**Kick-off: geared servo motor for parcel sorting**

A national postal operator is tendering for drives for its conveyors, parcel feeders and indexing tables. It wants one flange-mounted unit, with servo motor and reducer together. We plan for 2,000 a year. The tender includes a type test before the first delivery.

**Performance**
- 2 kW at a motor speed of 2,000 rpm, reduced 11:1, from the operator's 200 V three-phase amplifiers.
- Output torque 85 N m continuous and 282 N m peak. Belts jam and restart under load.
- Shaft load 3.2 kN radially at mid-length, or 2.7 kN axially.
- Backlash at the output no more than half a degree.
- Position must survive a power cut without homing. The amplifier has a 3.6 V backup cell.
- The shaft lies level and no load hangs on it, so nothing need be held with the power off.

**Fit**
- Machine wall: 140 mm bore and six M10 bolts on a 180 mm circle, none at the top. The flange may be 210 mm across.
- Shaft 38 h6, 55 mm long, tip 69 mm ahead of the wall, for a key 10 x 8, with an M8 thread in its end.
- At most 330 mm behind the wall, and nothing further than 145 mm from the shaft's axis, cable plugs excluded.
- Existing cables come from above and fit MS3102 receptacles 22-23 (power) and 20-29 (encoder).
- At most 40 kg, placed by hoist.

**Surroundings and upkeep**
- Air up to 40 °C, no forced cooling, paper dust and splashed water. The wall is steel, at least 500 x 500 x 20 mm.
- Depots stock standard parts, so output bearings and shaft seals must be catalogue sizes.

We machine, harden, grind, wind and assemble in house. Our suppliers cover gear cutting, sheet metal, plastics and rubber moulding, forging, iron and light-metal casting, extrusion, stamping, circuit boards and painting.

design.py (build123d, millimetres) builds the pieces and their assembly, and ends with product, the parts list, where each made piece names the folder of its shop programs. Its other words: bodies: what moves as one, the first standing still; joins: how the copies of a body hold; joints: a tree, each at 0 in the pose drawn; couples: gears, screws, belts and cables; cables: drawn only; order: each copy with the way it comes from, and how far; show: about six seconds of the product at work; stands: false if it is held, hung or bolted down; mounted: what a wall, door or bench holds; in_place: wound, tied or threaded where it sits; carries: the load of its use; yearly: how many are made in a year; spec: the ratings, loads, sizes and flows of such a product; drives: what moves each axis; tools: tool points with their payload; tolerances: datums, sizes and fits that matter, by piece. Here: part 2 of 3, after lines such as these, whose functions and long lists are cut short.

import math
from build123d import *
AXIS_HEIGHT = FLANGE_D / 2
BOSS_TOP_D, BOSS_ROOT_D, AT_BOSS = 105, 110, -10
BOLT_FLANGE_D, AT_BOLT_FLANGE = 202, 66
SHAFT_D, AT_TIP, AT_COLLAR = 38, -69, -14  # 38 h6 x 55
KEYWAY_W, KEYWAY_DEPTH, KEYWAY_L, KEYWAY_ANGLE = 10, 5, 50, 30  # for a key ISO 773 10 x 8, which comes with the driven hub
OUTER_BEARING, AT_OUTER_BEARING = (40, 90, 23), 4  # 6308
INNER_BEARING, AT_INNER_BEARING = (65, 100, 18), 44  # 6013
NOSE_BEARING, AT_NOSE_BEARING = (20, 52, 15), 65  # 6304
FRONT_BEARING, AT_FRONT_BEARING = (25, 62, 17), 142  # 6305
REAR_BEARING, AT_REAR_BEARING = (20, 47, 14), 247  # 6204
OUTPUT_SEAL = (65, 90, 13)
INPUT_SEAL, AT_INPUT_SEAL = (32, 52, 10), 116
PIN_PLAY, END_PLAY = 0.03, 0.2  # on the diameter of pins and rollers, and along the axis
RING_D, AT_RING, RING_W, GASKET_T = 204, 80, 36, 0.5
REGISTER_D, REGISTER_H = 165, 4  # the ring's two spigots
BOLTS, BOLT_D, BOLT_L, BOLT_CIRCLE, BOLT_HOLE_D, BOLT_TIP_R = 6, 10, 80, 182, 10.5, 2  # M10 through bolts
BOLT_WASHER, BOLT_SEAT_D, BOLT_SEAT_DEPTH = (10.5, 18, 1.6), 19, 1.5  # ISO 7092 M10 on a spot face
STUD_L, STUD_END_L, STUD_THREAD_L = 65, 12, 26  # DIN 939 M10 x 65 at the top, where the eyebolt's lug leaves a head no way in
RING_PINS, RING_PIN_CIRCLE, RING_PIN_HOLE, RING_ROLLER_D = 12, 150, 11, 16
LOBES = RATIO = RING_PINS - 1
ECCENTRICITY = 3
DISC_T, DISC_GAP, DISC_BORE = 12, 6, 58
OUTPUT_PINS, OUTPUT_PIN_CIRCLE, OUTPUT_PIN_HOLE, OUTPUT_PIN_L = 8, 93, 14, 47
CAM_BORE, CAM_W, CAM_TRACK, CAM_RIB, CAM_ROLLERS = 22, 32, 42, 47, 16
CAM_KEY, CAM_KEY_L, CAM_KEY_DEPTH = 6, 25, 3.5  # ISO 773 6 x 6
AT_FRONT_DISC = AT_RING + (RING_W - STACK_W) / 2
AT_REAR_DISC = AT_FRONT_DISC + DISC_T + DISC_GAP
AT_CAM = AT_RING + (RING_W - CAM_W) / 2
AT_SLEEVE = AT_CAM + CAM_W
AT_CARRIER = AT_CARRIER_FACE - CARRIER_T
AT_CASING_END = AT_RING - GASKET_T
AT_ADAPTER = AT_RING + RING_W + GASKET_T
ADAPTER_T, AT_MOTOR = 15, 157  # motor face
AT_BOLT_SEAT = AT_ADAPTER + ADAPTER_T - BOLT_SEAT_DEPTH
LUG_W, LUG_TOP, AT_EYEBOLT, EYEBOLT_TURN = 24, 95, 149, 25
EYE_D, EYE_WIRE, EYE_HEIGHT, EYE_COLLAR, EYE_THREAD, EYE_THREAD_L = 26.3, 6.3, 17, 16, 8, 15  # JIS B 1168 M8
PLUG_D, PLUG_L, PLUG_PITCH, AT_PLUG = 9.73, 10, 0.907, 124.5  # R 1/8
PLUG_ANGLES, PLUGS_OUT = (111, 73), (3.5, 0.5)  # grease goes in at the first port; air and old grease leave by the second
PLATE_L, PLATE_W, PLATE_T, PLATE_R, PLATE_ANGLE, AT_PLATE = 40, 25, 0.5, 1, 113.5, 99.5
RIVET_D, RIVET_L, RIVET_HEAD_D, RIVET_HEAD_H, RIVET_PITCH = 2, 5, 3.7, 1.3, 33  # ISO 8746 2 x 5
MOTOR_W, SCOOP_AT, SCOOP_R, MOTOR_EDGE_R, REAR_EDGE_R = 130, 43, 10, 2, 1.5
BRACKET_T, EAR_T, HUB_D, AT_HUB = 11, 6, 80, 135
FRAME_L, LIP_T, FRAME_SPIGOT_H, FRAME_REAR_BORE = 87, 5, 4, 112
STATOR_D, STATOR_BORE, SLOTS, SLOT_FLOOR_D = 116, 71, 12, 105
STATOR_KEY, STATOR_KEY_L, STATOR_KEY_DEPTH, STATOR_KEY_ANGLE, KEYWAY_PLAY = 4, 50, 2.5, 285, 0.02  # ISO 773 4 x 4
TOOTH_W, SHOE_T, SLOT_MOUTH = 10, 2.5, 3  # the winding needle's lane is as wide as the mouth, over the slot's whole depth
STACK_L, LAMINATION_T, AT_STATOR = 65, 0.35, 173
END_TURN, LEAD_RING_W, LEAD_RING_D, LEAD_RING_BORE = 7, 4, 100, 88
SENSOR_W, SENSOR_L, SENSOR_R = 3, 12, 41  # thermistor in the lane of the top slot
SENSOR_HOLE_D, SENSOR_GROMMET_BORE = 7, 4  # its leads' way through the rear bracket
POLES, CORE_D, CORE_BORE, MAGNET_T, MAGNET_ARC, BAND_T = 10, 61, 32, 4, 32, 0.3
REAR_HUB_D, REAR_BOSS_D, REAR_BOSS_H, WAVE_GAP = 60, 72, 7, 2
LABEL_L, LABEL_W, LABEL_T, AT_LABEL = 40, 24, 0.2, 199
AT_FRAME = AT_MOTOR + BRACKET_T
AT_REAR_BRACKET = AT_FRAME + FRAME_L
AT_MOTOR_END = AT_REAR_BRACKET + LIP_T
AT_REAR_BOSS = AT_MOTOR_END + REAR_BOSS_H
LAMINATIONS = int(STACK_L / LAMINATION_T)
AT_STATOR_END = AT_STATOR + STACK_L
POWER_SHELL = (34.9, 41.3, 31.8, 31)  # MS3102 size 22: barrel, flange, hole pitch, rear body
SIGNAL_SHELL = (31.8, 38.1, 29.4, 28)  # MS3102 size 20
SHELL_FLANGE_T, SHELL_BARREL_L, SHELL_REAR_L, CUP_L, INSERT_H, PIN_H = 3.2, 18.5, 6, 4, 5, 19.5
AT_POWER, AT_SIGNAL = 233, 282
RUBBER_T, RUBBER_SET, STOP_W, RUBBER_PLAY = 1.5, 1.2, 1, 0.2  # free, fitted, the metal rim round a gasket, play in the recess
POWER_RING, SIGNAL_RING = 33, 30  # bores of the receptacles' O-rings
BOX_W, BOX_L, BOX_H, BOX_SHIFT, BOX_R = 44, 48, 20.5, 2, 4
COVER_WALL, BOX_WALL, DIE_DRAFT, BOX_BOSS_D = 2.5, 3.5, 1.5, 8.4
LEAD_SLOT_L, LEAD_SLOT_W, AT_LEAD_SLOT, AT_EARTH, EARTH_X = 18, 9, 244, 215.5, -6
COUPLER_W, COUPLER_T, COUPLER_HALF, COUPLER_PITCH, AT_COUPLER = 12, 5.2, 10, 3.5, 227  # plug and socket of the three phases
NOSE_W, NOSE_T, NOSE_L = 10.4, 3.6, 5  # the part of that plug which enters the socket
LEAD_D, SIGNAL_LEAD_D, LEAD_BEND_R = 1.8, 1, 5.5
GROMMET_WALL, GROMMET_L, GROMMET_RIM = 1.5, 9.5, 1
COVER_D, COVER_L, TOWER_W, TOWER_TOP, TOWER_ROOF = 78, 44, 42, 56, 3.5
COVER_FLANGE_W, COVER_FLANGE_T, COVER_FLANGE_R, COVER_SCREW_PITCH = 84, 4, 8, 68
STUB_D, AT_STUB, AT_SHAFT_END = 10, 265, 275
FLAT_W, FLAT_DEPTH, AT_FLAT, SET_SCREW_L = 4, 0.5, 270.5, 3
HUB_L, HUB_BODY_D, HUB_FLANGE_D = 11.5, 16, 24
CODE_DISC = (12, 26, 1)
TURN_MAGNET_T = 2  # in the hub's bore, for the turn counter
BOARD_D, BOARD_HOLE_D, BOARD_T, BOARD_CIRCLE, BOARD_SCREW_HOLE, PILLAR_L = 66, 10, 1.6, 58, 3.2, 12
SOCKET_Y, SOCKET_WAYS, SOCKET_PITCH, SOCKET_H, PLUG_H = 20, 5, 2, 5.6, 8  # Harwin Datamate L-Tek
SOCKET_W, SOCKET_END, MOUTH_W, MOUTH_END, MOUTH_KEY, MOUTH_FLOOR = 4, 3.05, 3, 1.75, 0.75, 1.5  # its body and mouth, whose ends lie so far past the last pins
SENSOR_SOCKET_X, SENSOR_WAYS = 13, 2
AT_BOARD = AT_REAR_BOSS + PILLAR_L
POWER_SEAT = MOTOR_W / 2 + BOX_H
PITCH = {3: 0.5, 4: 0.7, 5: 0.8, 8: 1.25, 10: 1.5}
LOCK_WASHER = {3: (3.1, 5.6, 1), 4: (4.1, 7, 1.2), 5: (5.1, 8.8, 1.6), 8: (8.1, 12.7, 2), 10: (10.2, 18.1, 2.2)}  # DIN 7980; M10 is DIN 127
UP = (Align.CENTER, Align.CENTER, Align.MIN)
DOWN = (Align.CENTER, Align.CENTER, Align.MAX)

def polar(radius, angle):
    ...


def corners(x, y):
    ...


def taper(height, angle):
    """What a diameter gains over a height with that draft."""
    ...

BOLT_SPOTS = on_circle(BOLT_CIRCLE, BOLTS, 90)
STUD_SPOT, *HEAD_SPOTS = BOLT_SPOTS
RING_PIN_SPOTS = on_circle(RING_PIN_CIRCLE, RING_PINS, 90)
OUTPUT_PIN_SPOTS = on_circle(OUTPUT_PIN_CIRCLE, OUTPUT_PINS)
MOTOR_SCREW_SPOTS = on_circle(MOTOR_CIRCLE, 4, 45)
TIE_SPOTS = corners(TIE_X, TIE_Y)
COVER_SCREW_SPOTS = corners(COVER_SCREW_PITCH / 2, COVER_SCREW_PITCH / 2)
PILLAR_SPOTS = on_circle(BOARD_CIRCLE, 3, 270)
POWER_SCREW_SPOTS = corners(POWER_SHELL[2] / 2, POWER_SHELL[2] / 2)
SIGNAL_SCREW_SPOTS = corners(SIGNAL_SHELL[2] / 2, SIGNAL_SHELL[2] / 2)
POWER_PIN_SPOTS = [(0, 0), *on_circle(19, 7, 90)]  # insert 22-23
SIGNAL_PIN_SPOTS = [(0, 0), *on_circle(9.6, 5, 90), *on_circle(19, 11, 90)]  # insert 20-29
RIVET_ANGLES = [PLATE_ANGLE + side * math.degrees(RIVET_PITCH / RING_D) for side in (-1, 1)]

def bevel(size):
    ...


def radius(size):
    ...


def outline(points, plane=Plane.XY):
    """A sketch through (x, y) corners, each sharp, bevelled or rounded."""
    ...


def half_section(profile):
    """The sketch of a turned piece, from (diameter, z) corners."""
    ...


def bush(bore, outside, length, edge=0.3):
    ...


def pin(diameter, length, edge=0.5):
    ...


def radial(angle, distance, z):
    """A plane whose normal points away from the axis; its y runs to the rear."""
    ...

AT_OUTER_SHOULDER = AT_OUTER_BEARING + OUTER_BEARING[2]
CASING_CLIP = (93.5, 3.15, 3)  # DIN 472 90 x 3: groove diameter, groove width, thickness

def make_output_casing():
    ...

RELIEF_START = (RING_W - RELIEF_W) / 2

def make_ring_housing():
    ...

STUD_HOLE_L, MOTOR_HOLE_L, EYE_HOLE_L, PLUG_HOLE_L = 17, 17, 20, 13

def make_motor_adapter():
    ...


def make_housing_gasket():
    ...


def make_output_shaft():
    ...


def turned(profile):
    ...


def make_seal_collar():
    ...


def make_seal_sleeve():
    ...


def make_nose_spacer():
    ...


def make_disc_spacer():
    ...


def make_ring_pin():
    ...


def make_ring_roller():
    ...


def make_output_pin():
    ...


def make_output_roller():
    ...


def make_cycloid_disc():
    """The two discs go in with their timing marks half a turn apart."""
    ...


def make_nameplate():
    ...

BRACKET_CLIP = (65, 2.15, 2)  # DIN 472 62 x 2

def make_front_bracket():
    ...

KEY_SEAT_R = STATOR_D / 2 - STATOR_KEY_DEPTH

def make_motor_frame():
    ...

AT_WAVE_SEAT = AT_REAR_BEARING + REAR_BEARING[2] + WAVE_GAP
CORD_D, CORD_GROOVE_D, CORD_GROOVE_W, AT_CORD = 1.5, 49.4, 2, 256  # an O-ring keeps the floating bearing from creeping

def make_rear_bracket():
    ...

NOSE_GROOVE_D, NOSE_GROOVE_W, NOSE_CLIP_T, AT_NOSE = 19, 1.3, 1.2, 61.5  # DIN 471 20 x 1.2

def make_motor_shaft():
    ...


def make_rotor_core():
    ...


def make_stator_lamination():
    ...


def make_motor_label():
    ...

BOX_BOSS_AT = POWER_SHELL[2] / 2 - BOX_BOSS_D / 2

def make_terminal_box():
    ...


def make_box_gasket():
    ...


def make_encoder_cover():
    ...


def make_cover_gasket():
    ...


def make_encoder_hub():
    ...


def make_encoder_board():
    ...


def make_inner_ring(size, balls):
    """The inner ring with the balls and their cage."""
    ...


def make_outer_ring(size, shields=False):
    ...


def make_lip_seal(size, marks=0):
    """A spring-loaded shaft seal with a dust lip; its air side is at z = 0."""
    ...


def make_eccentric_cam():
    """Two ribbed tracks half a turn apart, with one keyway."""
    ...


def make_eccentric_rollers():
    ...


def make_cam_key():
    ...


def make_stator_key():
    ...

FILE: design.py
def make_circlip(bore, outside, thickness, lugs):
    """A retaining ring as it sits in its groove; lugs is the circle of its plier holes."""
    with BuildPart() as part:
        with BuildSketch():
            Circle(outside / 2)
            with Locations((3.5, lugs / 2), (-3.5, lugs / 2)):
                Circle(2.4)
            Circle(min(bore, lugs - 5) / 2, mode=Mode.SUBTRACT)
            with Locations((3.5, lugs / 2), (-3.5, lugs / 2)):
                Circle(1, mode=Mode.SUBTRACT)
            Rectangle(2.6, outside, align=(Align.CENTER, Align.MIN), mode=Mode.SUBTRACT)
        extrude(amount=thickness)
    return part.part


def make_bore_clip(clip):
    """A DIN 472 ring as it sits in its groove: widest at its back, and tapering to the lugs."""
    groove, _, thickness = clip
    back, ends, lug = groove / 12, groove / 32, groove / 28
    with BuildPart() as part:
        with BuildSketch():
            Circle(groove / 2)
            with Locations((0, (back - ends) / 2)):
                Circle((groove - back - ends) / 2, mode=Mode.SUBTRACT)
            with Locations(*[(side * 1.7 * lug, groove / 2 - 1.6 * lug) for side in (-1, 1)]):
                Circle(lug)
                Circle(lug / 2.4, mode=Mode.SUBTRACT)
            Rectangle(1.8 * lug, groove, align=(Align.CENTER, Align.MIN), mode=Mode.SUBTRACT)
        extrude(amount=thickness)
    return part.part


def make_wave_washer():
    """Four waves, 3.8 high when free; as fitted they are drawn a tenth into each face that they press."""
    thickness = 0.5
    rise = WAVE_GAP + 0.2 - thickness
    rims = [Edge.make_spline([(*polar(d / 2, a), rise / 2 * (1 + math.cos(math.radians(4 * a))) - 0.1) for a in range(0, 360, 9)], periodic=True) for d in (40, 46)]
    with BuildPart() as part:
        add(Solid.extrude(Face.make_surface_from_curves(*rims), (0, 0, thickness)))
    return part.part


def make_o_ring(bore, cord):
    with BuildPart() as part:
        Torus((bore + cord) / 2, cord / 2)
    return part.part


def make_grommet():
    """An oval bushing with a rim; z = 0 is the rim's underside."""
    with BuildPart() as part:
        for more, height in ((0.08, -GROMMET_L), (3, GROMMET_RIM)):
            with BuildSketch():
                SlotOverall(LEAD_SLOT_L + more, LEAD_SLOT_W + more)
                SlotOverall(LEAD_SLOT_L - 2 * GROMMET_WALL, LEAD_SLOT_W - 2 * GROMMET_WALL, mode=Mode.SUBTRACT)
            extrude(amount=height)
    return part.part


def make_sensor_grommet():
    """A round bushing with a rim; z = 0 is the rim's underside."""
    foot, shank, rim = -LIP_T - FRAME_SPIGOT_H, SENSOR_HOLE_D + 0.08, SENSOR_HOLE_D + 2
    return turned([(SENSOR_GROMMET_BORE, foot), (shank, foot, bevel(0.5)), (shank, 0), (rim, 0), (rim, GROMMET_RIM), (SENSOR_GROMMET_BORE, GROMMET_RIM)])


def make_winding_sensor():
    with BuildPart() as part:
        Box(SLOT_MOUTH - 0.04, SENSOR_W, SENSOR_L, align=DOWN)
        chamfer(part.faces().sort_by(Axis.Z)[0].edges(), 0.5)
    return part.part


def make_stator_winding():
    """Twelve needle-wound tooth coils on their slot liners, joined in star by the lead ring at their rear.

    Each has 36 turns of 1.25 mm wire, which fill 44% of the slot and give the rated torque at 7.45 A. A phase has its four coils in series.
    Round the stator they run U u v V W w u U V v w W, the small letters wound the other way.
    """
    inner, outer = STATOR_BORE / 2 + SHOE_T + 0.3, SLOT_FLOOR_D / 2 - 1.5
    lane = SLOT_MOUTH / math.cos(math.pi / SLOTS)
    with BuildPart() as coil:
        for r in (inner, outer):
            with BuildSketch(radial(180 / SLOTS, r, STACK_L / 2)):
                RectangleRounded(taper(r, 180 / SLOTS) - lane, STACK_L + 2 * END_TURN, END_TURN - 1)
        loft()
        with BuildSketch(radial(180 / SLOTS, inner, STACK_L / 2)):
            Rectangle(TOOTH_W + 0.04, STACK_L)
        extrude(amount=outer - inner, mode=Mode.SUBTRACT)
    with BuildPart() as part:
        with PolarLocations(0, SLOTS):
            add(coil.part)
        with BuildSketch(Plane.XY.offset(STACK_L + END_TURN - 1)):
            Circle(LEAD_RING_D / 2)
            Circle(LEAD_RING_BORE / 2, mode=Mode.SUBTRACT)
        extrude(amount=LEAD_RING_W + 1)
    return part.part


def make_rotor_magnet():
    with BuildPart() as part:
        revolve(half_section(bush(CORE_D + 0.1, CORE_D + 2 * MAGNET_T, STACK_L - 1)), Axis.Z, MAGNET_ARC)
    return part.part


def make_rotor_band():
    return turned(bush(CORE_D + 2 * MAGNET_T, CORE_D + 2 * (MAGNET_T + BAND_T), STACK_L - 1, 0.1))


def make_code_disc():
    return turned(bush(*CODE_DISC, 0.1))


def make_turn_magnet():
    return turned(pin(STUB_D - 0.05, TURN_MAGNET_T, 0.2))


def make_cap_screw(d, length):
    head, key, tip = {4: (7, 3, bevel(0.5)), 5: (8.5, 4, bevel(0.5)), 10: (16, 8, radius(BOLT_TIP_R))}[d]
    with BuildPart() as part:
        revolve(half_section([(0, -length), (d, -length, tip), (d, 0), (head, 0), (head, d, bevel(d / 10)), (0, d)]), Axis.Z)
        with BuildSketch(Plane.XY.offset(d)):
            RegularPolygon(key / 2, 6, major_radius=False)
        extrude(amount=-0.55 * d, mode=Mode.SUBTRACT)
    return part.part


def make_button_screw(d, length):
    head, height, key = {8: (14, 4.4, 5)}[d]
    with BuildPart() as part:
        revolve(half_section([(0, -length), (d, -length, bevel(0.5)), (d, 0), (head, 0), (head, height, radius(height - 0.8)), (0, height)]), Axis.Z)
        with BuildSketch(Plane.XY.offset(height)):
            RegularPolygon(key / 2, 6, major_radius=False)
        extrude(amount=-0.6 * height, mode=Mode.SUBTRACT)
    return part.part


def make_pan_screw(d, length):
    head, height = {3: (5.6, 2.4), 4: (8, 3.1)}[d]
    with BuildPart() as part:
        revolve(half_section([(0, -length), (d, -length, bevel(0.35)), (d, 0), (head, 0), (head, height, radius(height * 0.58)), (0, height)]), Axis.Z)
        with BuildSketch(Plane.XY.offset(height)):
            Rectangle(d, d / 5)
            Rectangle(d / 5, d)
        extrude(amount=-height * 0.55, mode=Mode.SUBTRACT)
    return part.part


def make_set_screw(d, length):
    with BuildPart() as part:
        revolve(half_section([(0, -length), (d, -length, bevel(0.35)), (d, 0), (0, 0)]), Axis.Z)
        with BuildSketch():
            RegularPolygon(d / 4, 6, major_radius=False)
        extrude(amount=-0.4 * length, mode=Mode.SUBTRACT)
    return part.part


NUT_H = 8.4  # ISO 4032 M10


def make_stud():
    return turned([(0, 0), (BOLT_D, 0, bevel(0.8)), (BOLT_D, -STUD_END_L - STUD_L, radius(BOLT_TIP_R)), (0, -STUD_END_L - STUD_L)])


def make_nut():
    with BuildPart() as part:
        with BuildSketch():
            RegularPolygon(8, 6, major_radius=False)
        extrude(amount=NUT_H)
        revolve(half_section([(BOLT_D, 0), (15.8, 0), (19, 1.2), (19, NUT_H - 1.2), (15.8, NUT_H), (BOLT_D, NUT_H)]), Axis.Z, mode=Mode.INTERSECT)
    return part.part


def make_lock_washer(d):
    with BuildPart() as part:
        revolve(half_section(bush(*LOCK_WASHER[d], 0.15)), Axis.Z, 354)
    return part.part


def make_bolt_washer():
    return turned(bush(*BOLT_WASHER, 0.15))


def make_eyebolt():
    with BuildPart() as part:
        revolve(half_section([(0, -EYE_THREAD_L), (EYE_THREAD, -EYE_THREAD_L, bevel(0.7)), (EYE_THREAD, 0), (EYE_COLLAR, 0), (EYE_COLLAR - 1, 5, radius(1.2)), (0, 5.5)]), Axis.Z)
        with Locations((0, 0, EYE_HEIGHT)):
            Torus(EYE_D / 2, EYE_WIRE / 2, rotation=(90, 0, 0))
    return part.part


def make_grease_plug():
    with BuildPart() as part:
        revolve(half_section([(0, 0), (PLUG_D, 0, bevel(0.6)), (PLUG_D, -PLUG_L, bevel(0.7)), (0, -PLUG_L)]), Axis.Z)
        with BuildSketch():
            RegularPolygon(2.5, 6, major_radius=False)
        extrude(amount=-4, mode=Mode.SUBTRACT)
    return part.part


def make_drive_rivet():
    """A round-head grooved pin: the ridges beside its three grooves grip a drilled hole."""
    with BuildPart() as part:
        revolve(half_section([(0, -RIVET_L), (RIVET_D, -RIVET_L, bevel(0.3)), (RIVET_D, 0), (RIVET_HEAD_D, 0), (RIVET_HEAD_D, RIVET_HEAD_H, radius(1.2)), (0, RIVET_HEAD_H)]), Axis.Z)
        with BuildSketch(Plane.XY.offset(-PLATE_T)):
            with PolarLocations(RIVET_D / 2 - 0.36, 3):
                Circle(0.4)
        extrude(amount=PLATE_T + 0.5 - RIVET_L)
        with BuildSketch(Plane.XY.offset(-PLATE_T)):
            with PolarLocations(RIVET_D / 2, 3):
                Rectangle(0.4, 0.15)
        extrude(amount=-RIVET_L, mode=Mode.SUBTRACT)
    return part.part


def make_receptacle(shell, spots, pin_d):
    """A box-mount shell with its insert and polarising key; z = 0 is the underside of its flange."""
    barrel, flange, pitch, rear = shell
    top = SHELL_FLANGE_T + SHELL_BARREL_L
    with BuildPart() as part:
        with BuildSketch():
            RectangleRounded(flange, flange, 4)
            with Locations(*corners(pitch / 2, pitch / 2)):
                Circle(1.6, mode=Mode.SUBTRACT)
        extrude(amount=SHELL_FLANGE_T)
        revolve(half_section([(0, -SHELL_REAR_L), (rear, -SHELL_REAR_L, bevel(0.5)), (rear, 1), (barrel, 1), (barrel, top, bevel(0.8)), (barrel - 4.5, top), (barrel - 4.5, INSERT_H), (0, INSERT_H)]), Axis.Z)
        with Locations((0, 2.5 - barrel / 2, INSERT_H)):
            Box(2, 2.5, top - INSERT_H - 2, align=UP)
        with Locations(*spots):
            Hole(pin_d / 2)
    return part.part


def make_contact(pin_d):
    """A pin with its solder cup."""
    end, cup = -SHELL_REAR_L - CUP_L, pin_d + 1
    return turned([(0, end), (cup, end), (cup, -SHELL_REAR_L), (pin_d, -SHELL_REAR_L), (pin_d, PIN_H, radius(pin_d * 0.4)), (0, PIN_H)])


EARTH_LUG_T, EARTH_LUG_L, EARTH_BARREL_D = 0.8, 9, 4


def make_earth_lug():
    with BuildPart() as part:
        with BuildSketch():
            Circle(4)
            Rectangle(3, EARTH_LUG_L - 1, align=(Align.CENTER, Align.MIN))
            Circle(2.15, mode=Mode.SUBTRACT)
        extrude(amount=EARTH_LUG_T)
        with Locations((0, EARTH_LUG_L - 2, EARTH_BARREL_D / 2 + 0.2)):
            Cylinder(EARTH_BARREL_D / 2, 4, rotation=(90, 0, 0))
    return part.part


def make_pillar():
    with BuildPart() as part:
        with BuildSketch():
            RegularPolygon(2.75, 6, major_radius=False)
        extrude(amount=PILLAR_L)
        Cylinder(1.5, 6, align=DOWN)
        with Locations((0, 0, PILLAR_L)):
            Hole(1.5, 7)
    return part.part


def socket_mouth(ways):
    """The section of a header's mouth and of its plug, keyed by two cut corners."""
    x, y = (ways - 1) * SOCKET_PITCH / 2 + MOUTH_END, MOUTH_W / 2
    return outline([(x, y), (-x, y), (-x, -y, bevel(MOUTH_KEY)), (x, -y, bevel(MOUTH_KEY))], Plane.XY.offset(MOUTH_FLOOR))


def make_board_socket(ways):
    with BuildPart() as part:
        Box((ways - 1) * SOCKET_PITCH + 2 * SOCKET_END, SOCKET_W, SOCKET_H, align=UP)
        extrude(socket_mouth(ways), SOCKET_H, dir=(0, 0, 1), mode=Mode.SUBTRACT)
    return part.part


def make_board_plug(ways):
    with BuildPart() as part:
        extrude(socket_mouth(ways), PLUG_H - MOUTH_FLOOR, dir=(0, 0, 1))
    return part.part


def coupler_nose():
    """The section of the phase plug's nose, keyed by one cut corner."""
    first, *others = corners(NOSE_W / 2, NOSE_T / 2)
    return outline([(*first, bevel(1.5)), *others], Plane.YZ * Pos(0, COUPLER_T / 2))


def make_phase_socket():
    """The live half, on the receptacle's pigtails. It lies on z = 0, and its mouth faces -x."""
    with BuildPart() as part:
        Box(COUPLER_HALF, COUPLER_W, COUPLER_T, align=(Align.MIN, Align.CENTER, Align.MIN))
        extrude(coupler_nose(), NOSE_L, dir=(1, 0, 0), mode=Mode.SUBTRACT)
    return part.part


def make_phase_plug():
    with BuildPart() as part:
        Box(COUPLER_HALF, COUPLER_W, COUPLER_T, align=(Align.MAX, Align.CENTER, Align.MIN))
        extrude(coupler_nose(), NOSE_L, dir=(1, 0, 0))
        chamfer(part.faces().sort_by(Axis.X)[-1].edges(), 0.3)
    return part.part


# ---------------------------------------------------------------- assembly
def at(station, spot=(0, 0), turn=0):
    """A place on or beside the axis, facing the rear."""
    return Location(Plane((0, 0, AXIS_HEIGHT), x_dir=(-1, 0, 0), z_dir=(0, 1, 0))) * Location((*spot, station), (0, 0, turn))


def reversed_at(station, spot=(0, 0), turn=0):
    return at(station, spot, turn) * Rot(0, 180, 0)


def outward(station, distance, angle=90, spot=(0, 0), turn=0):
    """A place on the outside, facing away from the axis."""
    return at(0) * Location(radial(angle, distance, station)) * Location((*spot, 0), (0, 0, turn))


def on_washer(place, d):
    """Where a screw's head or a nut bears, over the lock washer that lies at that place."""
    return place * Pos(0, 0, LOCK_WASHER[d][2])


RUBBER_SINK = (RUBBER_T - RUBBER_SET) / 2
NUT_SEATS = [reversed_at(AT_BOLT_FLANGE, spot, 30) for spot in BOLT_SPOTS]
MOTOR_SEATS = [at(AT_MOTOR + EAR_T, spot) for spot in MOTOR_SCREW_SPOTS]
TIE_SEATS = [at(AT_MOTOR_END, spot) for spot in TIE_SPOTS]
COVER_SEATS = [at(AT_MOTOR_END + COVER_FLANGE_T, spot) for spot in COVER_SCREW_SPOTS]
BOARD_SEATS = [at(AT_BOARD + BOARD_T, spot) for spot in PILLAR_SPOTS]
SIGNAL_SEATS = [outward(AT_SIGNAL, TOWER_TOP + SHELL_FLANGE_T, spot=spot) for spot in SIGNAL_SCREW_SPOTS]
BOX_SEATS = [outward(AT_POWER, POWER_SEAT + SHELL_FLANGE_T, spot=spot) for spot in POWER_SCREW_SPOTS]
EARTH_SEAT = outward(AT_EARTH, MOTOR_W / 2 + EARTH_LUG_T, spot=(EARTH_X, 0))

if __name__ == "__main__":
    disc, gasket, rollers = make_cycloid_disc(), make_housing_gasket(), make_eccentric_rollers()
    ring_pin, ring_roller, output_pin, output_roller = make_ring_pin(), make_ring_roller(), make_output_pin(), make_output_roller()
    bolt, bolt_washer, nut, rivet = make_cap_screw(BOLT_D, BOLT_L), make_bolt_washer(), make_nut(), make_drive_rivet()
    lock = {d: make_lock_washer(d) for d in LOCK_WASHER}
    lamination, magnet, pillar = make_stator_lamination(), make_rotor_magnet(), make_pillar()
    motor_screw, tie_bolt, cover_screw = make_button_screw(8, 20), make_cap_screw(5, 100), make_cap_screw(4, 10)
    box_screw, encoder_screw = make_pan_screw(3, 30), make_pan_screw(3, 8)
    power_pin, signal_pin, grease_plug = make_contact(2.4), make_contact(1.6), make_grease_plug()
    assembly = Compound(children=[
        at(0) * make_output_casing(),  # Output casing-1
        at(AT_TIP, turn=KEYWAY_ANGLE) * make_output_shaft(),  # Output shaft-1
        at(AT_COLLAR) * make_seal_collar(),  # Seal collar-1
        at(AT_BOSS) * make_lip_seal(OUTPUT_SEAL, 12),  # Output seal-1
        at(AT_OUTER_BEARING) * make_inner_ring(OUTER_BEARING, 8),  # Bearing 6308 inner ring-1
        at(AT_OUTER_BEARING) * make_outer_ring(OUTER_BEARING, shields=True),  # Bearing 6308 outer ring-1
        at(AT_OUTER_SHOULDER) * make_bore_clip(CASING_CLIP),  # Casing circlip-1
        at(AT_INNER_BEARING) * make_inner_ring(INNER_BEARING, 15),  # Bearing 6013 inner ring-1
        at(AT_INNER_BEARING) * make_outer_ring(INNER_BEARING),  # Bearing 6013 outer ring-1
        *[at(AT_CARRIER, spot) * output_pin for spot in OUTPUT_PIN_SPOTS],  # Output pin
        *[at(AT_FRONT_DISC + END_PLAY, spot) * output_roller for spot in OUTPUT_PIN_SPOTS],  # Output roller
        *[at(station) * gasket for station in (AT_CASING_END, AT_RING + RING_W)],  # Housing gasket
        at(AT_RING) * make_ring_housing(),  # Ring housing-1
        *[at(AT_RING - REGISTER_H, spot) * ring_pin for spot in RING_PIN_SPOTS],  # Ring pin
        *[at(AT_RING + RELIEF_START + END_PLAY, spot) * ring_roller for spot in RING_PIN_SPOTS],  # Ring roller
        at(AT_FRONT_DISC, (0, ECCENTRICITY), 90) * disc,  # Cycloid disc-1
        at(AT_REAR_DISC, (0, -ECCENTRICITY), 270) * disc,  # Cycloid disc-2
        at(AT_FRONT_DISC + DISC_T + END_PLAY / 2) * make_disc_spacer(),  # Disc spacer-1
        at(AT_CAM) * make_eccentric_cam(),  # Eccentric cam-1
        at(AT_FRONT_DISC + 0.5, (0, ECCENTRICITY)) * rollers,  # Eccentric rollers-1
        at(AT_REAR_DISC + 0.5, (0, -ECCENTRICITY)) * rollers,  # Eccentric rollers-2
        outward(AT_CAM + CAM_W / 2, CAM_BORE / 2 - CAM_KEY_DEPTH, 0) * make_cam_key(),  # Eccentric key-1
        at(AT_NOSE_BEARING + NOSE_BEARING[2]) * make_nose_spacer(),  # Nose spacer-1
        at(AT_NOSE_BEARING) * make_inner_ring(NOSE_BEARING, 7),  # Bearing 6304 inner ring-1
        at(AT_NOSE_BEARING) * make_outer_ring(NOSE_BEARING),  # Bearing 6304 outer ring-1
        at(AT_NOSE_BEARING - NOSE_CLIP_T) * make_circlip(NOSE_GROOVE_D, 24.2, NOSE_CLIP_T, 24),  # Nose circlip-1
        at(AT_ADAPTER) * make_motor_adapter(),  # Motor adapter-1
        reversed_at(AT_INPUT_SEAL + INPUT_SEAL[2]) * make_lip_seal(INPUT_SEAL),  # Input seal-1
        at(AT_SLEEVE) * make_seal_sleeve(),  # Seal sleeve-1
        at(AT_ADAPTER + STUD_END_L, STUD_SPOT) * make_stud(),  # Stud-1
        *[at(AT_BOLT_SEAT, spot) * bolt_washer for spot in HEAD_SPOTS],  # Bolt washer
        *[at(AT_BOLT_SEAT + BOLT_WASHER[2], spot) * bolt for spot in HEAD_SPOTS],  # Through bolt
        *[seat * lock[BOLT_D] for seat in NUT_SEATS],  # Lock washer M10
        *[on_washer(seat, BOLT_D) * nut for seat in NUT_SEATS],  # Nut
        outward(AT_EYEBOLT, LUG_TOP, turn=-EYEBOLT_TURN) * make_eyebolt(),  # Eyebolt-1
        *[outward(AT_PLUG, RING_D / 2 + out, angle) * grease_plug for angle, out in zip(PLUG_ANGLES, PLUGS_OUT)],  # Grease plug
        at(AT_PLATE, turn=PLATE_ANGLE - math.degrees(PLATE_L / RING_D)) * make_nameplate(),  # Nameplate-1
        *[outward(AT_PLATE, RING_D / 2 + PLATE_T, angle) * rivet for angle in RIVET_ANGLES],  # Drive rivet
        at(AT_MOTOR) * make_front_bracket(),  # Front bracket-1
        *[seat * lock[8] for seat in MOTOR_SEATS],  # Lock washer M8
        *[on_washer(seat, 8) * motor_screw for seat in MOTOR_SEATS],  # Motor screw
        at(AT_FRONT_BEARING) * make_inner_ring(FRONT_BEARING, 7),  # Bearing 6305 inner ring-1
        at(AT_FRONT_BEARING) * make_outer_ring(FRONT_BEARING, shields=True),  # Bearing 6305 outer ring-1
        at(AT_FRONT_BEARING - BRACKET_CLIP[2]) * make_bore_clip(BRACKET_CLIP),  # Bracket circlip-1
        at(AT_NOSE) * make_motor_shaft(),  # Motor shaft-1
        at(AT_STATOR) * make_rotor_core(),  # Rotor core-1
        *[at(AT_STATOR + 0.5, turn=360 * k / POLES - MAGNET_ARC / 2) * magnet for k in range(POLES)],  # Rotor magnet
        at(AT_STATOR + 0.5) * make_rotor_band(),  # Rotor band-1
        at(AT_FRAME) * make_motor_frame(),  # Motor frame-1
        *[at(AT_STATOR + k * STACK_L / LAMINATIONS) * lamination for k in range(LAMINATIONS)],  # Stator lamination
        outward(AT_STATOR + STACK_L / 2, KEY_SEAT_R, STATOR_KEY_ANGLE) * make_stator_key(),  # Stator key-1
        at(AT_STATOR) * make_stator_winding(),  # Stator winding-1
        at(AT_STATOR_END, (0, SENSOR_R)) * make_winding_sensor(),  # Winding sensor-1
        at(AT_MOTOR_END, (0, SENSOR_R)) * make_sensor_grommet(),  # Sensor grommet-1
        at(AT_REAR_BEARING) * make_inner_ring(REAR_BEARING, 8),  # Bearing 6204 inner ring-1
        at(AT_REAR_BEARING) * make_outer_ring(REAR_BEARING, shields=True),  # Bearing 6204 outer ring-1
        at(AT_WAVE_SEAT - WAVE_GAP) * make_wave_washer(),  # Wave washer-1
        at(AT_CORD) * make_o_ring((REAR_BEARING[1] + CORD_GROOVE_D) / 2 - CORD_D, CORD_D),  # Bearing O-ring-1
        at(AT_REAR_BRACKET) * make_rear_bracket(),  # Rear bracket-1
        *[seat * lock[5] for seat in TIE_SEATS],  # Lock washer M5
        *[on_washer(seat, 5) * tie_bolt for seat in TIE_SEATS],  # Tie bolt
        outward(AT_LABEL, MOTOR_W / 2, 180) * make_motor_label(),  # Motor label-1
        outward(AT_EARTH, MOTOR_W / 2, spot=(EARTH_X, 0), turn=-90) * make_earth_lug(),  # Earth lug-1
        on_washer(EARTH_SEAT, 4) * make_pan_screw(4, 8),  # Earth screw-1
        outward(AT_LEAD_SLOT, MOTOR_W / 2) * make_grommet(),  # Grommet-1
        outward(AT_COUPLER, MOTOR_W / 2) * make_phase_socket(),  # Phase socket-1
        outward(AT_COUPLER, MOTOR_W / 2) * make_phase_plug(),  # Phase plug-1
        outward(AT_POWER, MOTOR_W / 2 - RUBBER_SINK) * make_box_gasket(),  # Box gasket-1
        outward(AT_POWER, MOTOR_W / 2) * make_terminal_box(),  # Terminal box-1
        outward(AT_POWER, POWER_SEAT - RUBBER_SET / 2) * make_o_ring(POWER_RING, RUBBER_T),  # Power O-ring-1
        outward(AT_POWER, POWER_SEAT) * make_receptacle(POWER_SHELL, POWER_PIN_SPOTS, 2.4),  # Power receptacle-1
        *[outward(AT_POWER, POWER_SEAT, spot=spot) * power_pin for spot in POWER_PIN_SPOTS],  # Power pin
        *[on_washer(seat, 3) * box_screw for seat in BOX_SEATS],  # Box screw
        at(AT_STUB) * make_encoder_hub(),  # Encoder hub-1

        at(AT_STUB + HUB_L - CODE_DISC[2]) * make_code_disc(),  # Code disc-1
        at(AT_SHAFT_END) * make_turn_magnet(),  # Turn magnet-1
        outward(AT_FLAT, STUB_D / 2 - FLAT_DEPTH + SET_SCREW_L, 0) * make_set_screw(3, SET_SCREW_L),  # Hub screw-1
        *[at(AT_REAR_BOSS, spot) * pillar for spot in PILLAR_SPOTS],  # Board pillar
        reversed_at(AT_BOARD + BOARD_T) * make_encoder_board(),  # Encoder board-1
        at(AT_BOARD + BOARD_T, (0, SOCKET_Y)) * make_board_socket(SOCKET_WAYS),  # Board socket-1
        at(AT_BOARD + BOARD_T, (0, SOCKET_Y)) * make_board_plug(SOCKET_WAYS),  # Board plug-1
        at(AT_BOARD + BOARD_T, (SENSOR_SOCKET_X, SOCKET_Y)) * make_board_socket(SENSOR_WAYS),  # Sensor socket-1
        at(AT_BOARD + BOARD_T, (SENSOR_SOCKET_X, SOCKET_Y)) * make_board_plug(SENSOR_WAYS),  # Sensor plug-1
        at(AT_MOTOR_END - RUBBER_SINK) * make_cover_gasket(),  # Cover gasket-1
        at(AT_MOTOR_END) * make_encoder_cover(),  # Encoder cover-1
        *[on_washer(seat, 4) * cover_screw for seat in COVER_SEATS],  # Cover screw
        outward(AT_SIGNAL, TOWER_TOP - RUBBER_SET / 2) * make_o_ring(SIGNAL_RING, RUBBER_T),  # Signal O-ring-1
        outward(AT_SIGNAL, TOWER_TOP) * make_receptacle(SIGNAL_SHELL, SIGNAL_PIN_SPOTS, 1.6),  # Signal receptacle-1
        *[outward(AT_SIGNAL, TOWER_TOP, spot=spot) * signal_pin for spot in SIGNAL_PIN_SPOTS],  # Signal pin
        *[on_washer(seat, 3) * encoder_screw for seat in (*BOARD_SEATS, *SIGNAL_SEATS)],  # Encoder screw
        *[seat * lock[3] for seat in (*BOARD_SEATS, *SIGNAL_SEATS, *BOX_SEATS)],  # Lock washer M3
        *[seat * lock[4] for seat in (*COVER_SEATS, EARTH_SEAT)],  # Lock washer M4
    ])


# ---------------------------------------------------------------- product
FRONT, REAR, TOP = [0, -1, 0], [0, 1, 0], [0, 0, 1]
CASING_PAINT, HOUSING_PAINT, MOTOR_PAINT, OLIVE = "#3b3631 paint", "#343437 paint", "#2a2a2c paint", "#2b2c1b paint"
MOTOR_RATED, MOTOR_PEAK, MOTOR_RPM, EFFICIENCY = 9.55, 28.5, 2000, 0.9


def point(place, x=0, y=0, z=0):
    return [round(v, 3) for v in (place * Pos(x, y, z)).position]


def way(angle, length=1):
    """Away from the axis."""
    x, y = polar(length, angle)
    return [round(-x, 4), 0, round(y, 4)]


def copies(piece, count):
    return [f"{piece}-{k + 1}" for k in range(count)]


def rings(bearing):
    return [f"Bearing {bearing} inner ring-1", f"Bearing {bearing} outer ring-1"]


def put(what, side, travel):
    return {"put": [what] if isinstance(what, str) else what, "from": side, "travel": travel}


def made(folder, material, finish, **more):
    return {"folder": folder, "material": material, "finish": finish, **more}


def bought(name, material, finish, grams, **more):
    return {"bought": name, "material": material, "finish": finish, "grams": grams, **more}


def bearing(number, name, grams):
    return {f"Bearing {number} {ring} ring": bought(name, "bearing steel 100Cr6", "steel", round(grams * share)) for ring, share in (("inner", 0.55), ("outer", 0.45))}


def thread(male, d, start, end, pitch=None):
    return {"male": male, "d": d, "pitch": pitch or PITCH[d], "from": [0, 0, start], "to": [0, 0, end]}


def way_point(x, station, height, direction):
    return ["housing", [round(x, 3), round(station, 3), round(AXIS_HEIGHT + height, 3)], direction]


def solder_cup(station, seat, spot):
    return way_point(spot[0], station + spot[1], seat - SHELL_REAR_L - CUP_L, TOP)


def laid(spots, bend=LEAD_BEND_R):
    """A lead along straight runs through (x, station, height) corners, with a bend at each."""
    spots = [Vector(spot) for spot in spots]
    runs = [(b - a).normalized() for a, b in zip(spots, spots[1:])]
    marks = [(spots[0], runs[0])]
    for corner, before, after in zip(spots[1:], runs, runs[1:]):
        leg = bend * math.tan(math.radians(before.get_angle(after)) / 2)
        marks += [(corner - before * leg, before), (corner + after * leg, after)]
    marks.append((spots[-1], runs[-1]))
    return [way_point(*spot, [round(v, 3) for v in run]) for spot, run in marks]


def power_cup(pin, dx=0, height=POWER_SEAT - SHELL_REAR_L - CUP_L):
    """The mouth of a power pin's solder cup, or a corner beside and below it."""
    return POWER_PIN_SPOTS[pin][0] + dx, AT_POWER + POWER_PIN_SPOTS[pin][1], height


POLE_LEVEL = MOTOR_W / 2 + COUPLER_T / 2
POLE_STATIONS = [AT_COUPLER + side * COUPLER_PITCH for side in (1, 0, -1)]
OVER_COUPLER = MOTOR_W / 2 + COUPLER_T + LEAD_D / 2 + 0.1
LOOP_X = [BOX_W / 2 - BOX_WALL - gap for gap in (2.9, 1.3, 1.3)]  # where each phase turns, beside the box's wall
LOOP_LEVELS = [POLE_LEVEL + rise for rise in (0, 2.6, 7)]


def winding_lead(k):
    """From the lead ring through the grommet, and round to the phase plug."""
    x, station, level = 2.5 * (k - 1), AT_LEAD_SLOT + 1.5, LOOP_LEVELS[k]
    return laid([(x, station, math.sqrt(LEAD_RING_D**2 / 4 - x * x)), (x, station, level), (-LOOP_X[k], AT_LEAD_SLOT - 2, level), (-LOOP_X[k], POLE_STATIONS[k], POLE_LEVEL), (-COUPLER_HALF, POLE_STATIONS[k], POLE_LEVEL)])


def pigtail(k):
    """From the phase socket round to a pin at the far side, with slack to plug it in under the raised box."""
    pin, level = k + 1, LOOP_LEVELS[k]
    turn = (LOOP_X[k], POLE_STATIONS[k] + 2 * LEAD_BEND_R + 1, level)
    return laid([(COUPLER_HALF, POLE_STATIONS[k], POLE_LEVEL), (LOOP_X[k], POLE_STATIONS[k], POLE_LEVEL), turn, power_cup(pin, 2, min(level, OVER_COUPLER)), power_cup(pin)])


def earth_lead():
    """From the lug in a loop under the box's roof: the longest of the receptacle's leads, so that it parts last."""
    pin, side, low = 5, BOX_BOSS_AT - 2, MOTOR_W / 2 + EARTH_BARREL_D / 2 + 0.2
    front, high, cup = AT_EARTH - 2.5, low + 2 * LEAD_BEND_R, power_cup(pin)
    return laid([(EARTH_X + EARTH_LUG_L, AT_EARTH, low), (side, AT_EARTH, low), (side, front, high), (-side, front, high), (-side, cup[1], OVER_COUPLER), power_cup(pin, -2, OVER_COUPLER), cup])


def sensor_lead(side):
    """From the thermistor through the rear bracket, over the board's rim and back into its plug."""
    x, plug = side * SOCKET_PITCH / 2 - SENSOR_SOCKET_X, AT_BOARD + BOARD_T + PLUG_H
    start, rim = side * 0.7, BOARD_D / 2 + 1
    return laid([(start, AT_STATOR_END, SENSOR_R), (start, AT_REAR_BOSS - 1, SENSOR_R), (x, AT_BOARD - 3, rim), (x, plug + 6, rim), (x, plug + 6, SOCKET_Y), (x, plug, SOCKET_Y)], 4 * SIGNAL_LEAD_D)


def signal_lead(spot, k):
    """From the plug in a loop behind the board, so that the cover comes off far enough to unplug it."""
    x, plug = ((SOCKET_WAYS - 1) / 2 - k) * SOCKET_PITCH, AT_BOARD + BOARD_T + PLUG_H
    station, middle, down, side = plug + 7, 8, [0, 0, -1], [1, 0, 0]
    return [way_point(x, plug, SOCKET_Y, REAR), way_point(x, station, SOCKET_Y - 7, down), way_point(x, station, -10, down), way_point(middle, station, x - middle - 10, side),
            way_point(2 * middle - x, station, -10, TOP), way_point(2 * middle - x, station, 12, TOP), solder_cup(AT_SIGNAL, TOWER_TOP, spot)]


LAMINATION_COPIES = copies("Stator lamination", LAMINATIONS)
ECCENTRIC = "double eccentric roller bearing 22x58x32, 3 mm throw"
POWER_RECEPTACLE, SIGNAL_RECEPTACLE = "receptacle MS3102A22-23P, 8 pins, 23 A 500 V", "receptacle MS3102A20-29P, 17 pins"
SMALL_SCREWS, WASHERS_M3, WASHERS_M4 = copies("Encoder screw", 7), copies("Lock washer M3", 11), copies("Lock washer M4", 5)
BOLT_ANGLES = [90 + 360 * k / BOLTS for k in range(BOLTS)]

product = {
    "name": "Cycloidal servo gearmotor 11:1, flange mounted",
    "yearly": 2000,
    "pieces": {
        "Output casing": made("output_casing", "cast iron", CASING_PAINT),
        "Ring housing": made("ring_housing", "cast iron", HOUSING_PAINT),
        "Motor adapter": made("motor_adapter", "cast iron", HOUSING_PAINT, threads=[
            {"male": False, "d": BOLT_D, "pitch": PITCH[BOLT_D], "from": [*STUD_SPOT, 0], "to": [*STUD_SPOT, STUD_HOLE_L - 2.5]},
            *[{"male": False, "d": PLUG_D, "pitch": PLUG_PITCH, "from": [*polar(RING_D / 2, angle), AT_PLUG - AT_ADAPTER], "to": [*polar(RING_D / 2 - PLUG_HOLE_L + 2, angle), AT_PLUG - AT_ADAPTER]} for angle in PLUG_ANGLES]]),
        "Housing gasket": made("housing_gasket", "card", "black rubber"),  # rubber-coated gasket paper
        "Output shaft": made("output_shaft", "alloy steel 42CrMo4", "steel"),
        "Seal collar": made("seal_collar", "bearing steel 100Cr6", "blackened steel"),
        "Output pin": made("output_pin", "bearing steel 100Cr6", "steel"),
        "Output roller": made("output_roller", "bearing steel 100Cr6", "steel"),
        "Ring pin": made("ring_pin", "bearing steel 100Cr6", "steel"),
        "Ring roller": made("ring_roller", "bearing steel 100Cr6", "steel"),
        "Cycloid disc": made("cycloid_disc", "bearing steel 100Cr6", "steel"),
        "Disc spacer": made("disc_spacer", "cast iron", "cast iron"),
        "Nose spacer": bought("support washer DIN 988 S 20x28x2", "spring steel", "blackened steel", 4.6),
        "Seal sleeve": made("seal_sleeve", "bearing steel 100Cr6", "steel"),
        "Nameplate": made("nameplate", "aluminium 5052-H32", "aluminium"),
        "Front bracket": made("front_bracket", "cast iron", MOTOR_PAINT),
        "Motor frame": made("motor_frame", "aluminium 6063-T6", MOTOR_PAINT),
        "Rear bracket": made("rear_bracket", "cast iron", MOTOR_PAINT),
        "Motor shaft": made("motor_shaft", "alloy steel 42CrMo4", "steel"),
        "Rotor core": made("rotor_core", "steel C45", "steel"),
        "Stator lamination": made("stator_lamination", "electrical steel M270-35A", "steel"),
        "Motor label": made("motor_label", "PET", "#c9c9c4 plastic"),
        "Terminal box": made("terminal_box", "aluminium A380", MOTOR_PAINT),
        "Box gasket": made("box_gasket", "rubber FKM", "black rubber"),
        "Encoder cover": made("encoder_cover", "aluminium A380", MOTOR_PAINT),
        "Cover gasket": made("cover_gasket", "rubber FKM", "black rubber"),
        "Encoder hub": made("encoder_hub", "stainless steel 303", "stainless steel"),
        "Encoder board": made("encoder_board", "FR4", "green plastic"),
        **bearing(6308, "ball bearing 6308 ZZ C3 40x90x23", 630),
        **bearing(6013, "ball bearing 6013 C3 65x100x18", 440),
        **bearing(6304, "ball bearing 6304 C3 20x52x15", 140),
        **bearing(6305, "ball bearing 6305 2RS C4 25x62x17, FKM seals, polyurea grease to 150 C", 230),
        **bearing(6204, "ball bearing 6204 ZZ C3 20x47x14, polyurea grease to 150 C", 105),
        "Eccentric cam": bought(ECCENTRIC, "bearing steel 100Cr6", "steel", 270),
        "Eccentric rollers": bought(ECCENTRIC, "bearing steel 100Cr6", "steel", 75),
        "Eccentric key": bought("parallel key ISO 773 A 6x6x25", "steel C45", "steel", 7),
        "Stator key": bought("parallel key ISO 773 A 4x4x50", "steel C45", "steel", 6),
        "Output seal": bought("radial shaft lip seal 65x90x13 with dust lip", "rubber NBR", "black rubber", 55),
        "Input seal": bought("radial shaft lip seal 32x52x10", "rubber FKM", "black rubber", 18),
        "Nose circlip": bought("circlip DIN 471 20x1.2", "spring steel", "blackened steel", 1.3, flexible=True),
        "Casing circlip": bought("circlip DIN 472 90x3", "spring steel", "blackened steel", 35, flexible=True),
        "Bracket circlip": bought("circlip DIN 472 62x2", "spring steel", "blackened steel", 11, flexible=True),
        "Wave washer": bought("wave spring washer 40x46x0.5 for a 47 mm bore, free height 3.8, 130 N at 2.0", "spring steel", "blackened steel", 1.6, flexible=True),
        "Bearing O-ring": bought("O-ring 47x1.5 FKM 70", "rubber FKM", "black rubber", 0.5),
        "Through bolt": {"bought": f"ISO4762 M{BOLT_D}x{BOLT_L}", "finish": HOUSING_PAINT},
        "Bolt washer": bought("washer ISO 7092 M10", "mild steel S235", HOUSING_PAINT, 2.1),
        "Stud": bought(f"stud DIN 939 M{BOLT_D}x{STUD_L} 8.8", "bolt steel 23MnB4", HOUSING_PAINT, 43, threads=[
            thread(True, BOLT_D, 0, -STUD_END_L), thread(True, BOLT_D, STUD_THREAD_L - STUD_END_L - STUD_L, -STUD_END_L - STUD_L)]),  # its short end jams on the thread's run-out
        "Nut": {"bought": "ISO4032 M10", "finish": HOUSING_PAINT},
        "Lock washer M10": bought("spring lock washer DIN 127 M10", "spring steel", HOUSING_PAINT, 2.5),
        **{f"Lock washer M{d}": bought(f"spring lock washer DIN 7980 M{d}", "spring steel", "blackened steel", grams) for d, grams in ((8, 1.1), (5, 0.4), (4, 0.2), (3, 0.1))},
        "Eyebolt": bought("eyebolt JIS B 1168 M8", "mild steel S235", HOUSING_PAINT, 33, threads=[thread(True, EYE_THREAD, 0, -EYE_THREAD_L)]),
        "Grease plug": bought("hexagon socket pipe plug R 1/8", "mild steel S235", HOUSING_PAINT, 5, threads=[thread(True, PLUG_D, 0, -PLUG_L, PLUG_PITCH)]),
        "Drive rivet": bought("grooved pin with round head ISO 8746 2x5", "free-cutting steel 11SMnPb30", "nickel", 0.2),
        "Motor screw": {"bought": "ISO7380 M8x20", "finish": "blackened steel"},  # low heads, behind the adapter's rim
        "Tie bolt": {"bought": "ISO4762 M5x100", "finish": "blackened steel"},
        "Cover screw": {"bought": "ISO4762 M4x10", "finish": "blackened steel"},
        "Hub screw": {"bought": f"ISO4026 M3x{SET_SCREW_L}", "finish": "blackened steel"},  # set in threadlocker, which is no piece
        "Box screw": {"bought": "ISO7045 M3x30", "finish": "blackened steel"},
        "Encoder screw": {"bought": "ISO7045 M3x8", "finish": "blackened steel"},
        "Earth screw": {"bought": "ISO7045 M4x8"},
        "Grommet": bought("oval rubber cable bushing for a slot 18x9", "silicone", "black rubber", 0.8),
        "Sensor grommet": bought("rubber cable bushing 4x7x9", "silicone", "black rubber", 0.4),
        "Phase socket": bought("keyed 3-pole socket, 500 V, 15 A rated and 30 A peak, to 150 C", "PPS-GF40", "black plastic", 1.2),
        "Phase plug": bought("keyed 3-pole plug, 500 V, 15 A rated and 30 A peak, to 150 C", "PPS-GF40", "black plastic", 1.2),
        "Earth lug": bought("crimp ring terminal 1.25-4", "copper", "tin", 0.8),
        # Only wire, slot liners and varnish are bought; the maker winds the coils onto the teeth
        "Stator winding": bought("enamelled copper wire, class F, wound as a three-phase motor winding 200 V 7.5 A 2000 W", "copper", "copper", 835),
        "Winding sensor": bought("NTC thermistor 10k for windings, 3x3x12, reinforced insulation, to 180 C", "PPS-GF40", "black plastic", 0.5),
        "Rotor magnet": bought("NdFeB arc magnet N42SH R34.5 x R30.5 x 64, 32 degrees", "NdFeB", "nickel", 34),
        "Rotor band": bought("glass fibre banding tape", "glass fibre", "#d8cf9a plastic", 8),
        "Turn magnet": bought("NdFeB disc magnet N35SH 10x2, magnetised across", "NdFeB", "nickel", 1.2),
        "Code disc": bought("reflective absolute code disc 26x12x1", "glass", "chrome", 1),
        "Board pillar": bought("hexagon spacer M3x12, male-female", "brass C360", "brass", 2.5, threads=[thread(True, 3, 0, -6), thread(False, 3, PILLAR_L, PILLAR_L - 7)]),
        "Board socket": bought("header Harwin Datamate L-Tek, 5 ways, to 125 C", "PPS-GF40", "black plastic", 0.4),
        "Board plug": bought("crimp plug Harwin Datamate L-Tek, 5 ways, to 125 C", "PPS-GF40", "black plastic", 0.4),
        "Sensor socket": bought("header Harwin Datamate L-Tek, 2 ways, to 125 C", "PPS-GF40", "black plastic", 0.2),
        "Sensor plug": bought("crimp plug Harwin Datamate L-Tek, 2 ways, to 125 C", "PPS-GF40", "black plastic", 0.2),
        # Each receptacle's pins sit in a moulded insulator, drawn as one with its shell
        "Power receptacle": bought(POWER_RECEPTACLE, "aluminium A380", OLIVE, 38),
        "Power pin": bought(POWER_RECEPTACLE, "brass C360", "gold", 1.2),
        "Power O-ring": {"bought": f"ORING {POWER_RING}x{RUBBER_T}", "material": "rubber FKM", "finish": "black rubber"},
        "Signal receptacle": bought(SIGNAL_RECEPTACLE, "aluminium A380", OLIVE, 31),
        "Signal pin": bought(SIGNAL_RECEPTACLE, "brass C360", "gold", 0.5),
        "Signal O-ring": {"bought": f"ORING {SIGNAL_RING}x{RUBBER_T}", "material": "rubber FKM", "finish": "black rubber"},
    },
    # Ring and output rollers spin on their pins, the balls and the eccentric's rollers run round, and the disc spacer floats; each is listed with what carries it
    "bodies": {
        "housing": ["Output casing-1"],
        "output": ["Output shaft-1", "Seal collar-1", rings(6308)[0], rings(6013)[0], rings(6304)[1], *copies("Output pin", OUTPUT_PINS), *copies("Output roller", OUTPUT_PINS)],
        "rotor": ["Motor shaft-1", "Rotor core-1", *copies("Rotor magnet", POLES), "Rotor band-1", rings(6305)[0], rings(6204)[0], rings(6304)[0], "Seal sleeve-1",
                  "Eccentric cam-1", *copies("Eccentric rollers", 2), "Eccentric key-1", "Nose spacer-1", "Nose circlip-1", "Encoder hub-1", "Code disc-1", "Turn magnet-1", "Hub screw-1"],
        "front disc": ["Cycloid disc-1"],
        "rear disc": ["Cycloid disc-2"],
    },
    # The brackets meet the frame, and the motor the adapter, on a film of liquid sealant, and grease fills about two thirds of the case (200 g in the gearing, 110 g at the output bearings); neither is a piece
    "joins": [
        *[[rings(number)[0], shaft, "press"] for number, shaft in ((6308, "Output shaft-1"), (6013, "Output shaft-1"), (6304, "Motor shaft-1"), (6305, "Motor shaft-1"), (6204, "Motor shaft-1"))],
        [rings(6305)[1], "Front bracket-1", "press"],
        *[["Bearing O-ring-1", side, "press"] for side in (rings(6204)[1], "Rear bracket-1")],  # it only keeps the ring from turning; the wave washer still slides it along
        ["Grommet-1", "Motor frame-1", "press"],
        ["Sensor grommet-1", "Rear bracket-1", "press"],
        *[[pin_copy, "Output shaft-1", "press"] for pin_copy in copies("Output pin", OUTPUT_PINS)],
        ["Seal collar-1", "Output shaft-1", "press"],
        ["Output seal-1", "Output casing-1", "press"],
        ["Input seal-1", "Motor adapter-1", "press"],  # both seals are sold 0.3 over their bore and drawn at its size
        ["Seal sleeve-1", "Motor shaft-1", "press"],
        ["Rotor core-1", "Motor shaft-1", "press"],
        ["Eccentric key-1", "Motor shaft-1", "press"],  # a tight P9 keyway, drawn at the key's width
        *[[magnet_copy, "Rotor core-1", "glue"] for magnet_copy in copies("Rotor magnet", POLES)],
        *[["Rotor band-1", magnet_copy, "glue"] for magnet_copy in copies("Rotor magnet", POLES)],
        *[[sheet, following, "glue"] for sheet, following in zip(LAMINATION_COPIES, LAMINATION_COPIES[1:])],  # the strip's bonding varnish
        *[[sheet, "Motor frame-1", "press"] for sheet in (LAMINATION_COPIES[0], LAMINATION_COPIES[-1])],
        ["Stator winding-1", LAMINATION_COPIES[0], "glue"],  # varnish holds it to the whole stack
        ["Stator key-1", "Motor frame-1", "glue"],
        ["Winding sensor-1", "Stator winding-1", "glue"],
        ["Code disc-1", "Encoder hub-1", "glue"],
        ["Turn magnet-1", "Encoder hub-1", "glue"],
        *[[f"{name} socket-1", "Encoder board-1", "solder"] for name in ("Board", "Sensor")],
        ["Phase plug-1", "Motor frame-1", "glue"],  # a dab of silicone
        *[[f"{name} plug-1", f"{name} socket-1", "press"] for name in ("Board", "Sensor", "Phase")],  # friction locks that unplug by hand
        ["Motor label-1", "Motor frame-1", "glue"],
        *[[rivet_copy, "Ring housing-1", "press"] for rivet_copy in copies("Drive rivet", 2)],
    ],
    "joints": [
        {"name": "output", "type": "hinge", "on": "housing", "moves": "output", "at": point(at(AT_OUTER_BEARING + OUTER_BEARING[2] / 2)), "axis": REAR},
        {"name": "rotor", "type": "hinge", "on": "housing", "moves": "rotor", "at": point(at(AT_FRONT_BEARING + FRONT_BEARING[2] / 2)), "axis": REAR},
        {"name": "front disc", "type": "hinge", "on": "rotor", "moves": "front disc", "at": point(at(AT_FRONT_DISC + DISC_T / 2, (0, ECCENTRICITY))), "axis": REAR},
        {"name": "rear disc", "type": "hinge", "on": "rotor", "moves": "rear disc", "at": point(at(AT_REAR_DISC + DISC_T / 2, (0, -ECCENTRICITY))), "axis": REAR},
    ],
    # The ratio comes from the eleven lobes on the twelve fixed ring rollers; the pairs named are those that hand it on to the output
    # A disc turns with the output, so on its eccentric it makes one turn more than the ratio.
    "couples": [
        {"follows": "rotor", "drive": "output", "ratio": -RATIO, "between": ["Cycloid disc-1", "Output roller-1"]},
        {"follows": "front disc", "drive": "output", "ratio": RATIO + 1, "between": ["Cycloid disc-1", "Output roller-1"]},
        {"follows": "rear disc", "drive": "output", "ratio": RATIO + 1, "between": ["Cycloid disc-2", "Output roller-1"]},
    ],
    "drives": [{"joint": "output", "by": ["Stator winding-1", "Rotor core-1"], "rated": round(MOTOR_RATED * RATIO * EFFICIENCY), "peak": round(MOTOR_PEAK * RATIO * EFFICIENCY), "speed": round(MOTOR_RPM * 6 / RATIO), "brake": False}],
    "tools": [{"on": "Output shaft-1", "at": point(at((AT_TIP + AT_COLLAR) / 2)), "payload_kg": 326}],
    # Supply, all from a servo amplifier in a cabinet of its own, which has the breaker and the overload trip, and whose stop circuit opens the contactor ahead of it:
    #   motor       three phases, 200 V, 7.5 A rated and 24 A peak: power receptacle, three pigtails of 1.25 mm2 in ETFE, phase socket and plug, three leads, lead ring of the winding
    #   earth       a pin of the power receptacle, a lead of 1.25 mm2, the lug on its own screw on the frame's bare metal
    #   encoder     5 V 0.1 A, return and an RS-485 pair: signal receptacle, four leads, plug J1 of the board
    #   backup      3.6 V cell in the amplifier, about 6 uA for the turn counter alone: the fifth lead to J1
    #   thermistor  2.8 V from the board: two leads, plug J2; the encoder reports it with its controller's own temperature, and the amplifier stops the motor at 145 C in the winding or 125 C on the board
    # The ratings hold with the flange bolted to a machine's wall, which takes about a third of the heat. The motor runs over 100 C, so all leads are in ETFE.
    "cables": [
        *[{"d": LEAD_D, "finish": f"{colour} plastic", "through": lead(k)} for lead in (winding_lead, pigtail) for k, colour in enumerate(("red", "white", "black"))],
        {"d": LEAD_D, "finish": "green plastic", "through": earth_lead()},
        *[{"d": SIGNAL_LEAD_D, "finish": "yellow plastic", "through": sensor_lead(side)} for side in (-1, 1)],
        *[{"d": SIGNAL_LEAD_D, "finish": f"{colour} plastic", "through": signal_lead(SIGNAL_PIN_SPOTS[spot], k)} for k, (colour, spot) in enumerate((("red", 8), ("black", 7), ("orange", 6), ("blue", 16), ("white", 15)))],
    ],
    "order": [
        # Bearings and sleeve go on warm and by their inner rings, while the bare shaft can stand on its other end. The 6305 is first pressed into its bracket, by its outer ring.
        {"put": ["Motor shaft-1"]},
        put("Rotor core-1", FRONT, 185),
        *[put(name, way(360 * k / POLES), 15) for k, name in enumerate(copies("Rotor magnet", POLES))],
        {"put": ["Rotor band-1"], "in_place": "wound"},
        put(rings(6204), REAR, 35),
        {"group": "front end", "steps": [{"put": ["Front bracket-1"]}, put(rings(6305), FRONT, 30), put("Bracket circlip-1", FRONT, 15)]},
        put("@front end", FRONT, 115),
        put("Seal sleeve-1", FRONT, 85),
        {"group": "frame", "steps": [
            {"put": ["Motor frame-1"]},
            {"group": "stator", "steps": [
                {"put": LAMINATION_COPIES[:1]},
                *[put(sheet, REAR, 5) for sheet in LAMINATION_COPIES[1:]],
                put("Stator key-1", way(STATOR_KEY_ANGLE), 10),
                {"put": ["Stator winding-1"], "in_place": "wound"},
                put("Winding sensor-1", REAR, 30),
            ]},
            put("@stator", FRONT, 95),
        ]},
        put("@frame", REAR, 115),
        put("Wave washer-1", REAR, 20),
        {"group": "rear end", "steps": [{"put": ["Rear bracket-1"]}, put("Bearing O-ring-1", FRONT, 20), put("Sensor grommet-1", REAR, 20)]},
        put("@rear end", REAR, 35),
        put(copies("Lock washer M5", 4), REAR, 15),
        put(copies("Tie bolt", 4), REAR, 105),
        {"group": "code wheel", "steps": [{"put": ["Encoder hub-1"]}, put("Code disc-1", REAR, 10)]},
        put("@code wheel", REAR, 15),
        put("Hub screw-1", way(0), 10),
        put("Turn magnet-1", REAR, 10),
        put(copies("Board pillar", 3), REAR, 20),
        {"group": "board", "steps": [{"put": ["Encoder board-1"]}, put(["Board socket-1", "Sensor socket-1"], REAR, 10)]},
        put("@board", REAR, 15),
        put(WASHERS_M3[:3], REAR, 15),
        put(SMALL_SCREWS[:3], REAR, 15),
        put(["Board plug-1", "Sensor plug-1"], REAR, 15),
        put("Cover gasket-1", REAR, 35),
        put("Encoder cover-1", REAR, 40),
        put(WASHERS_M4[:4], REAR, 50),
        put(copies("Cover screw", 4), REAR, 60),
        put("Signal O-ring-1", TOP, 15),
        put(["Signal receptacle-1", *copies("Signal pin", len(SIGNAL_PIN_SPOTS))], TOP, 25),
        put(WASHERS_M3[3:7], TOP, 25),
        put(SMALL_SCREWS[3:], TOP, 35),
        put("Grommet-1", TOP, 15),
        # The receptacle comes with its pigtails soldered on and led through O-ring, box and gasket; these hang beside the frame while lug and socket are fitted.
        {"group": "coupler", "steps": [{"put": ["Phase plug-1"]}, put("Phase socket-1", way(180), 10)]},
        put("@coupler", TOP, 15),
        put("Earth lug-1", TOP, 15),
        put(WASHERS_M4[4:], TOP, 15),
        put("Earth screw-1", TOP, 15),
        put("Box gasket-1", TOP, 15),
        put("Terminal box-1", TOP, 25),
        put("Power O-ring-1", TOP, 15),
        put(["Power receptacle-1", *copies("Power pin", len(POWER_PIN_SPOTS))], TOP, 25),
        put(WASHERS_M3[7:], TOP, 25),
        put(copies("Box screw", 4), TOP, 55),
        {"group": "adapter", "steps": [{"put": ["Motor adapter-1"]}, put("Input seal-1", FRONT, 20), put("Stud-1", FRONT, 20)]},
        put("@adapter", FRONT, 100),
        put(copies("Lock washer M8", 4), REAR, 105),
        put(copies("Motor screw", 4), REAR, 120),
        put("Housing gasket-2", FRONT, 70),
        {"group": "ring", "steps": [
            {"put": ["Ring housing-1"]},
            *[put(name, way(270 + 360 * k / RING_PINS), 25) for k, name in enumerate(copies("Ring roller", RING_PINS))],
            put(copies("Ring pin", RING_PINS), FRONT, 50),
        ]},
        put("@ring", FRONT, 75),
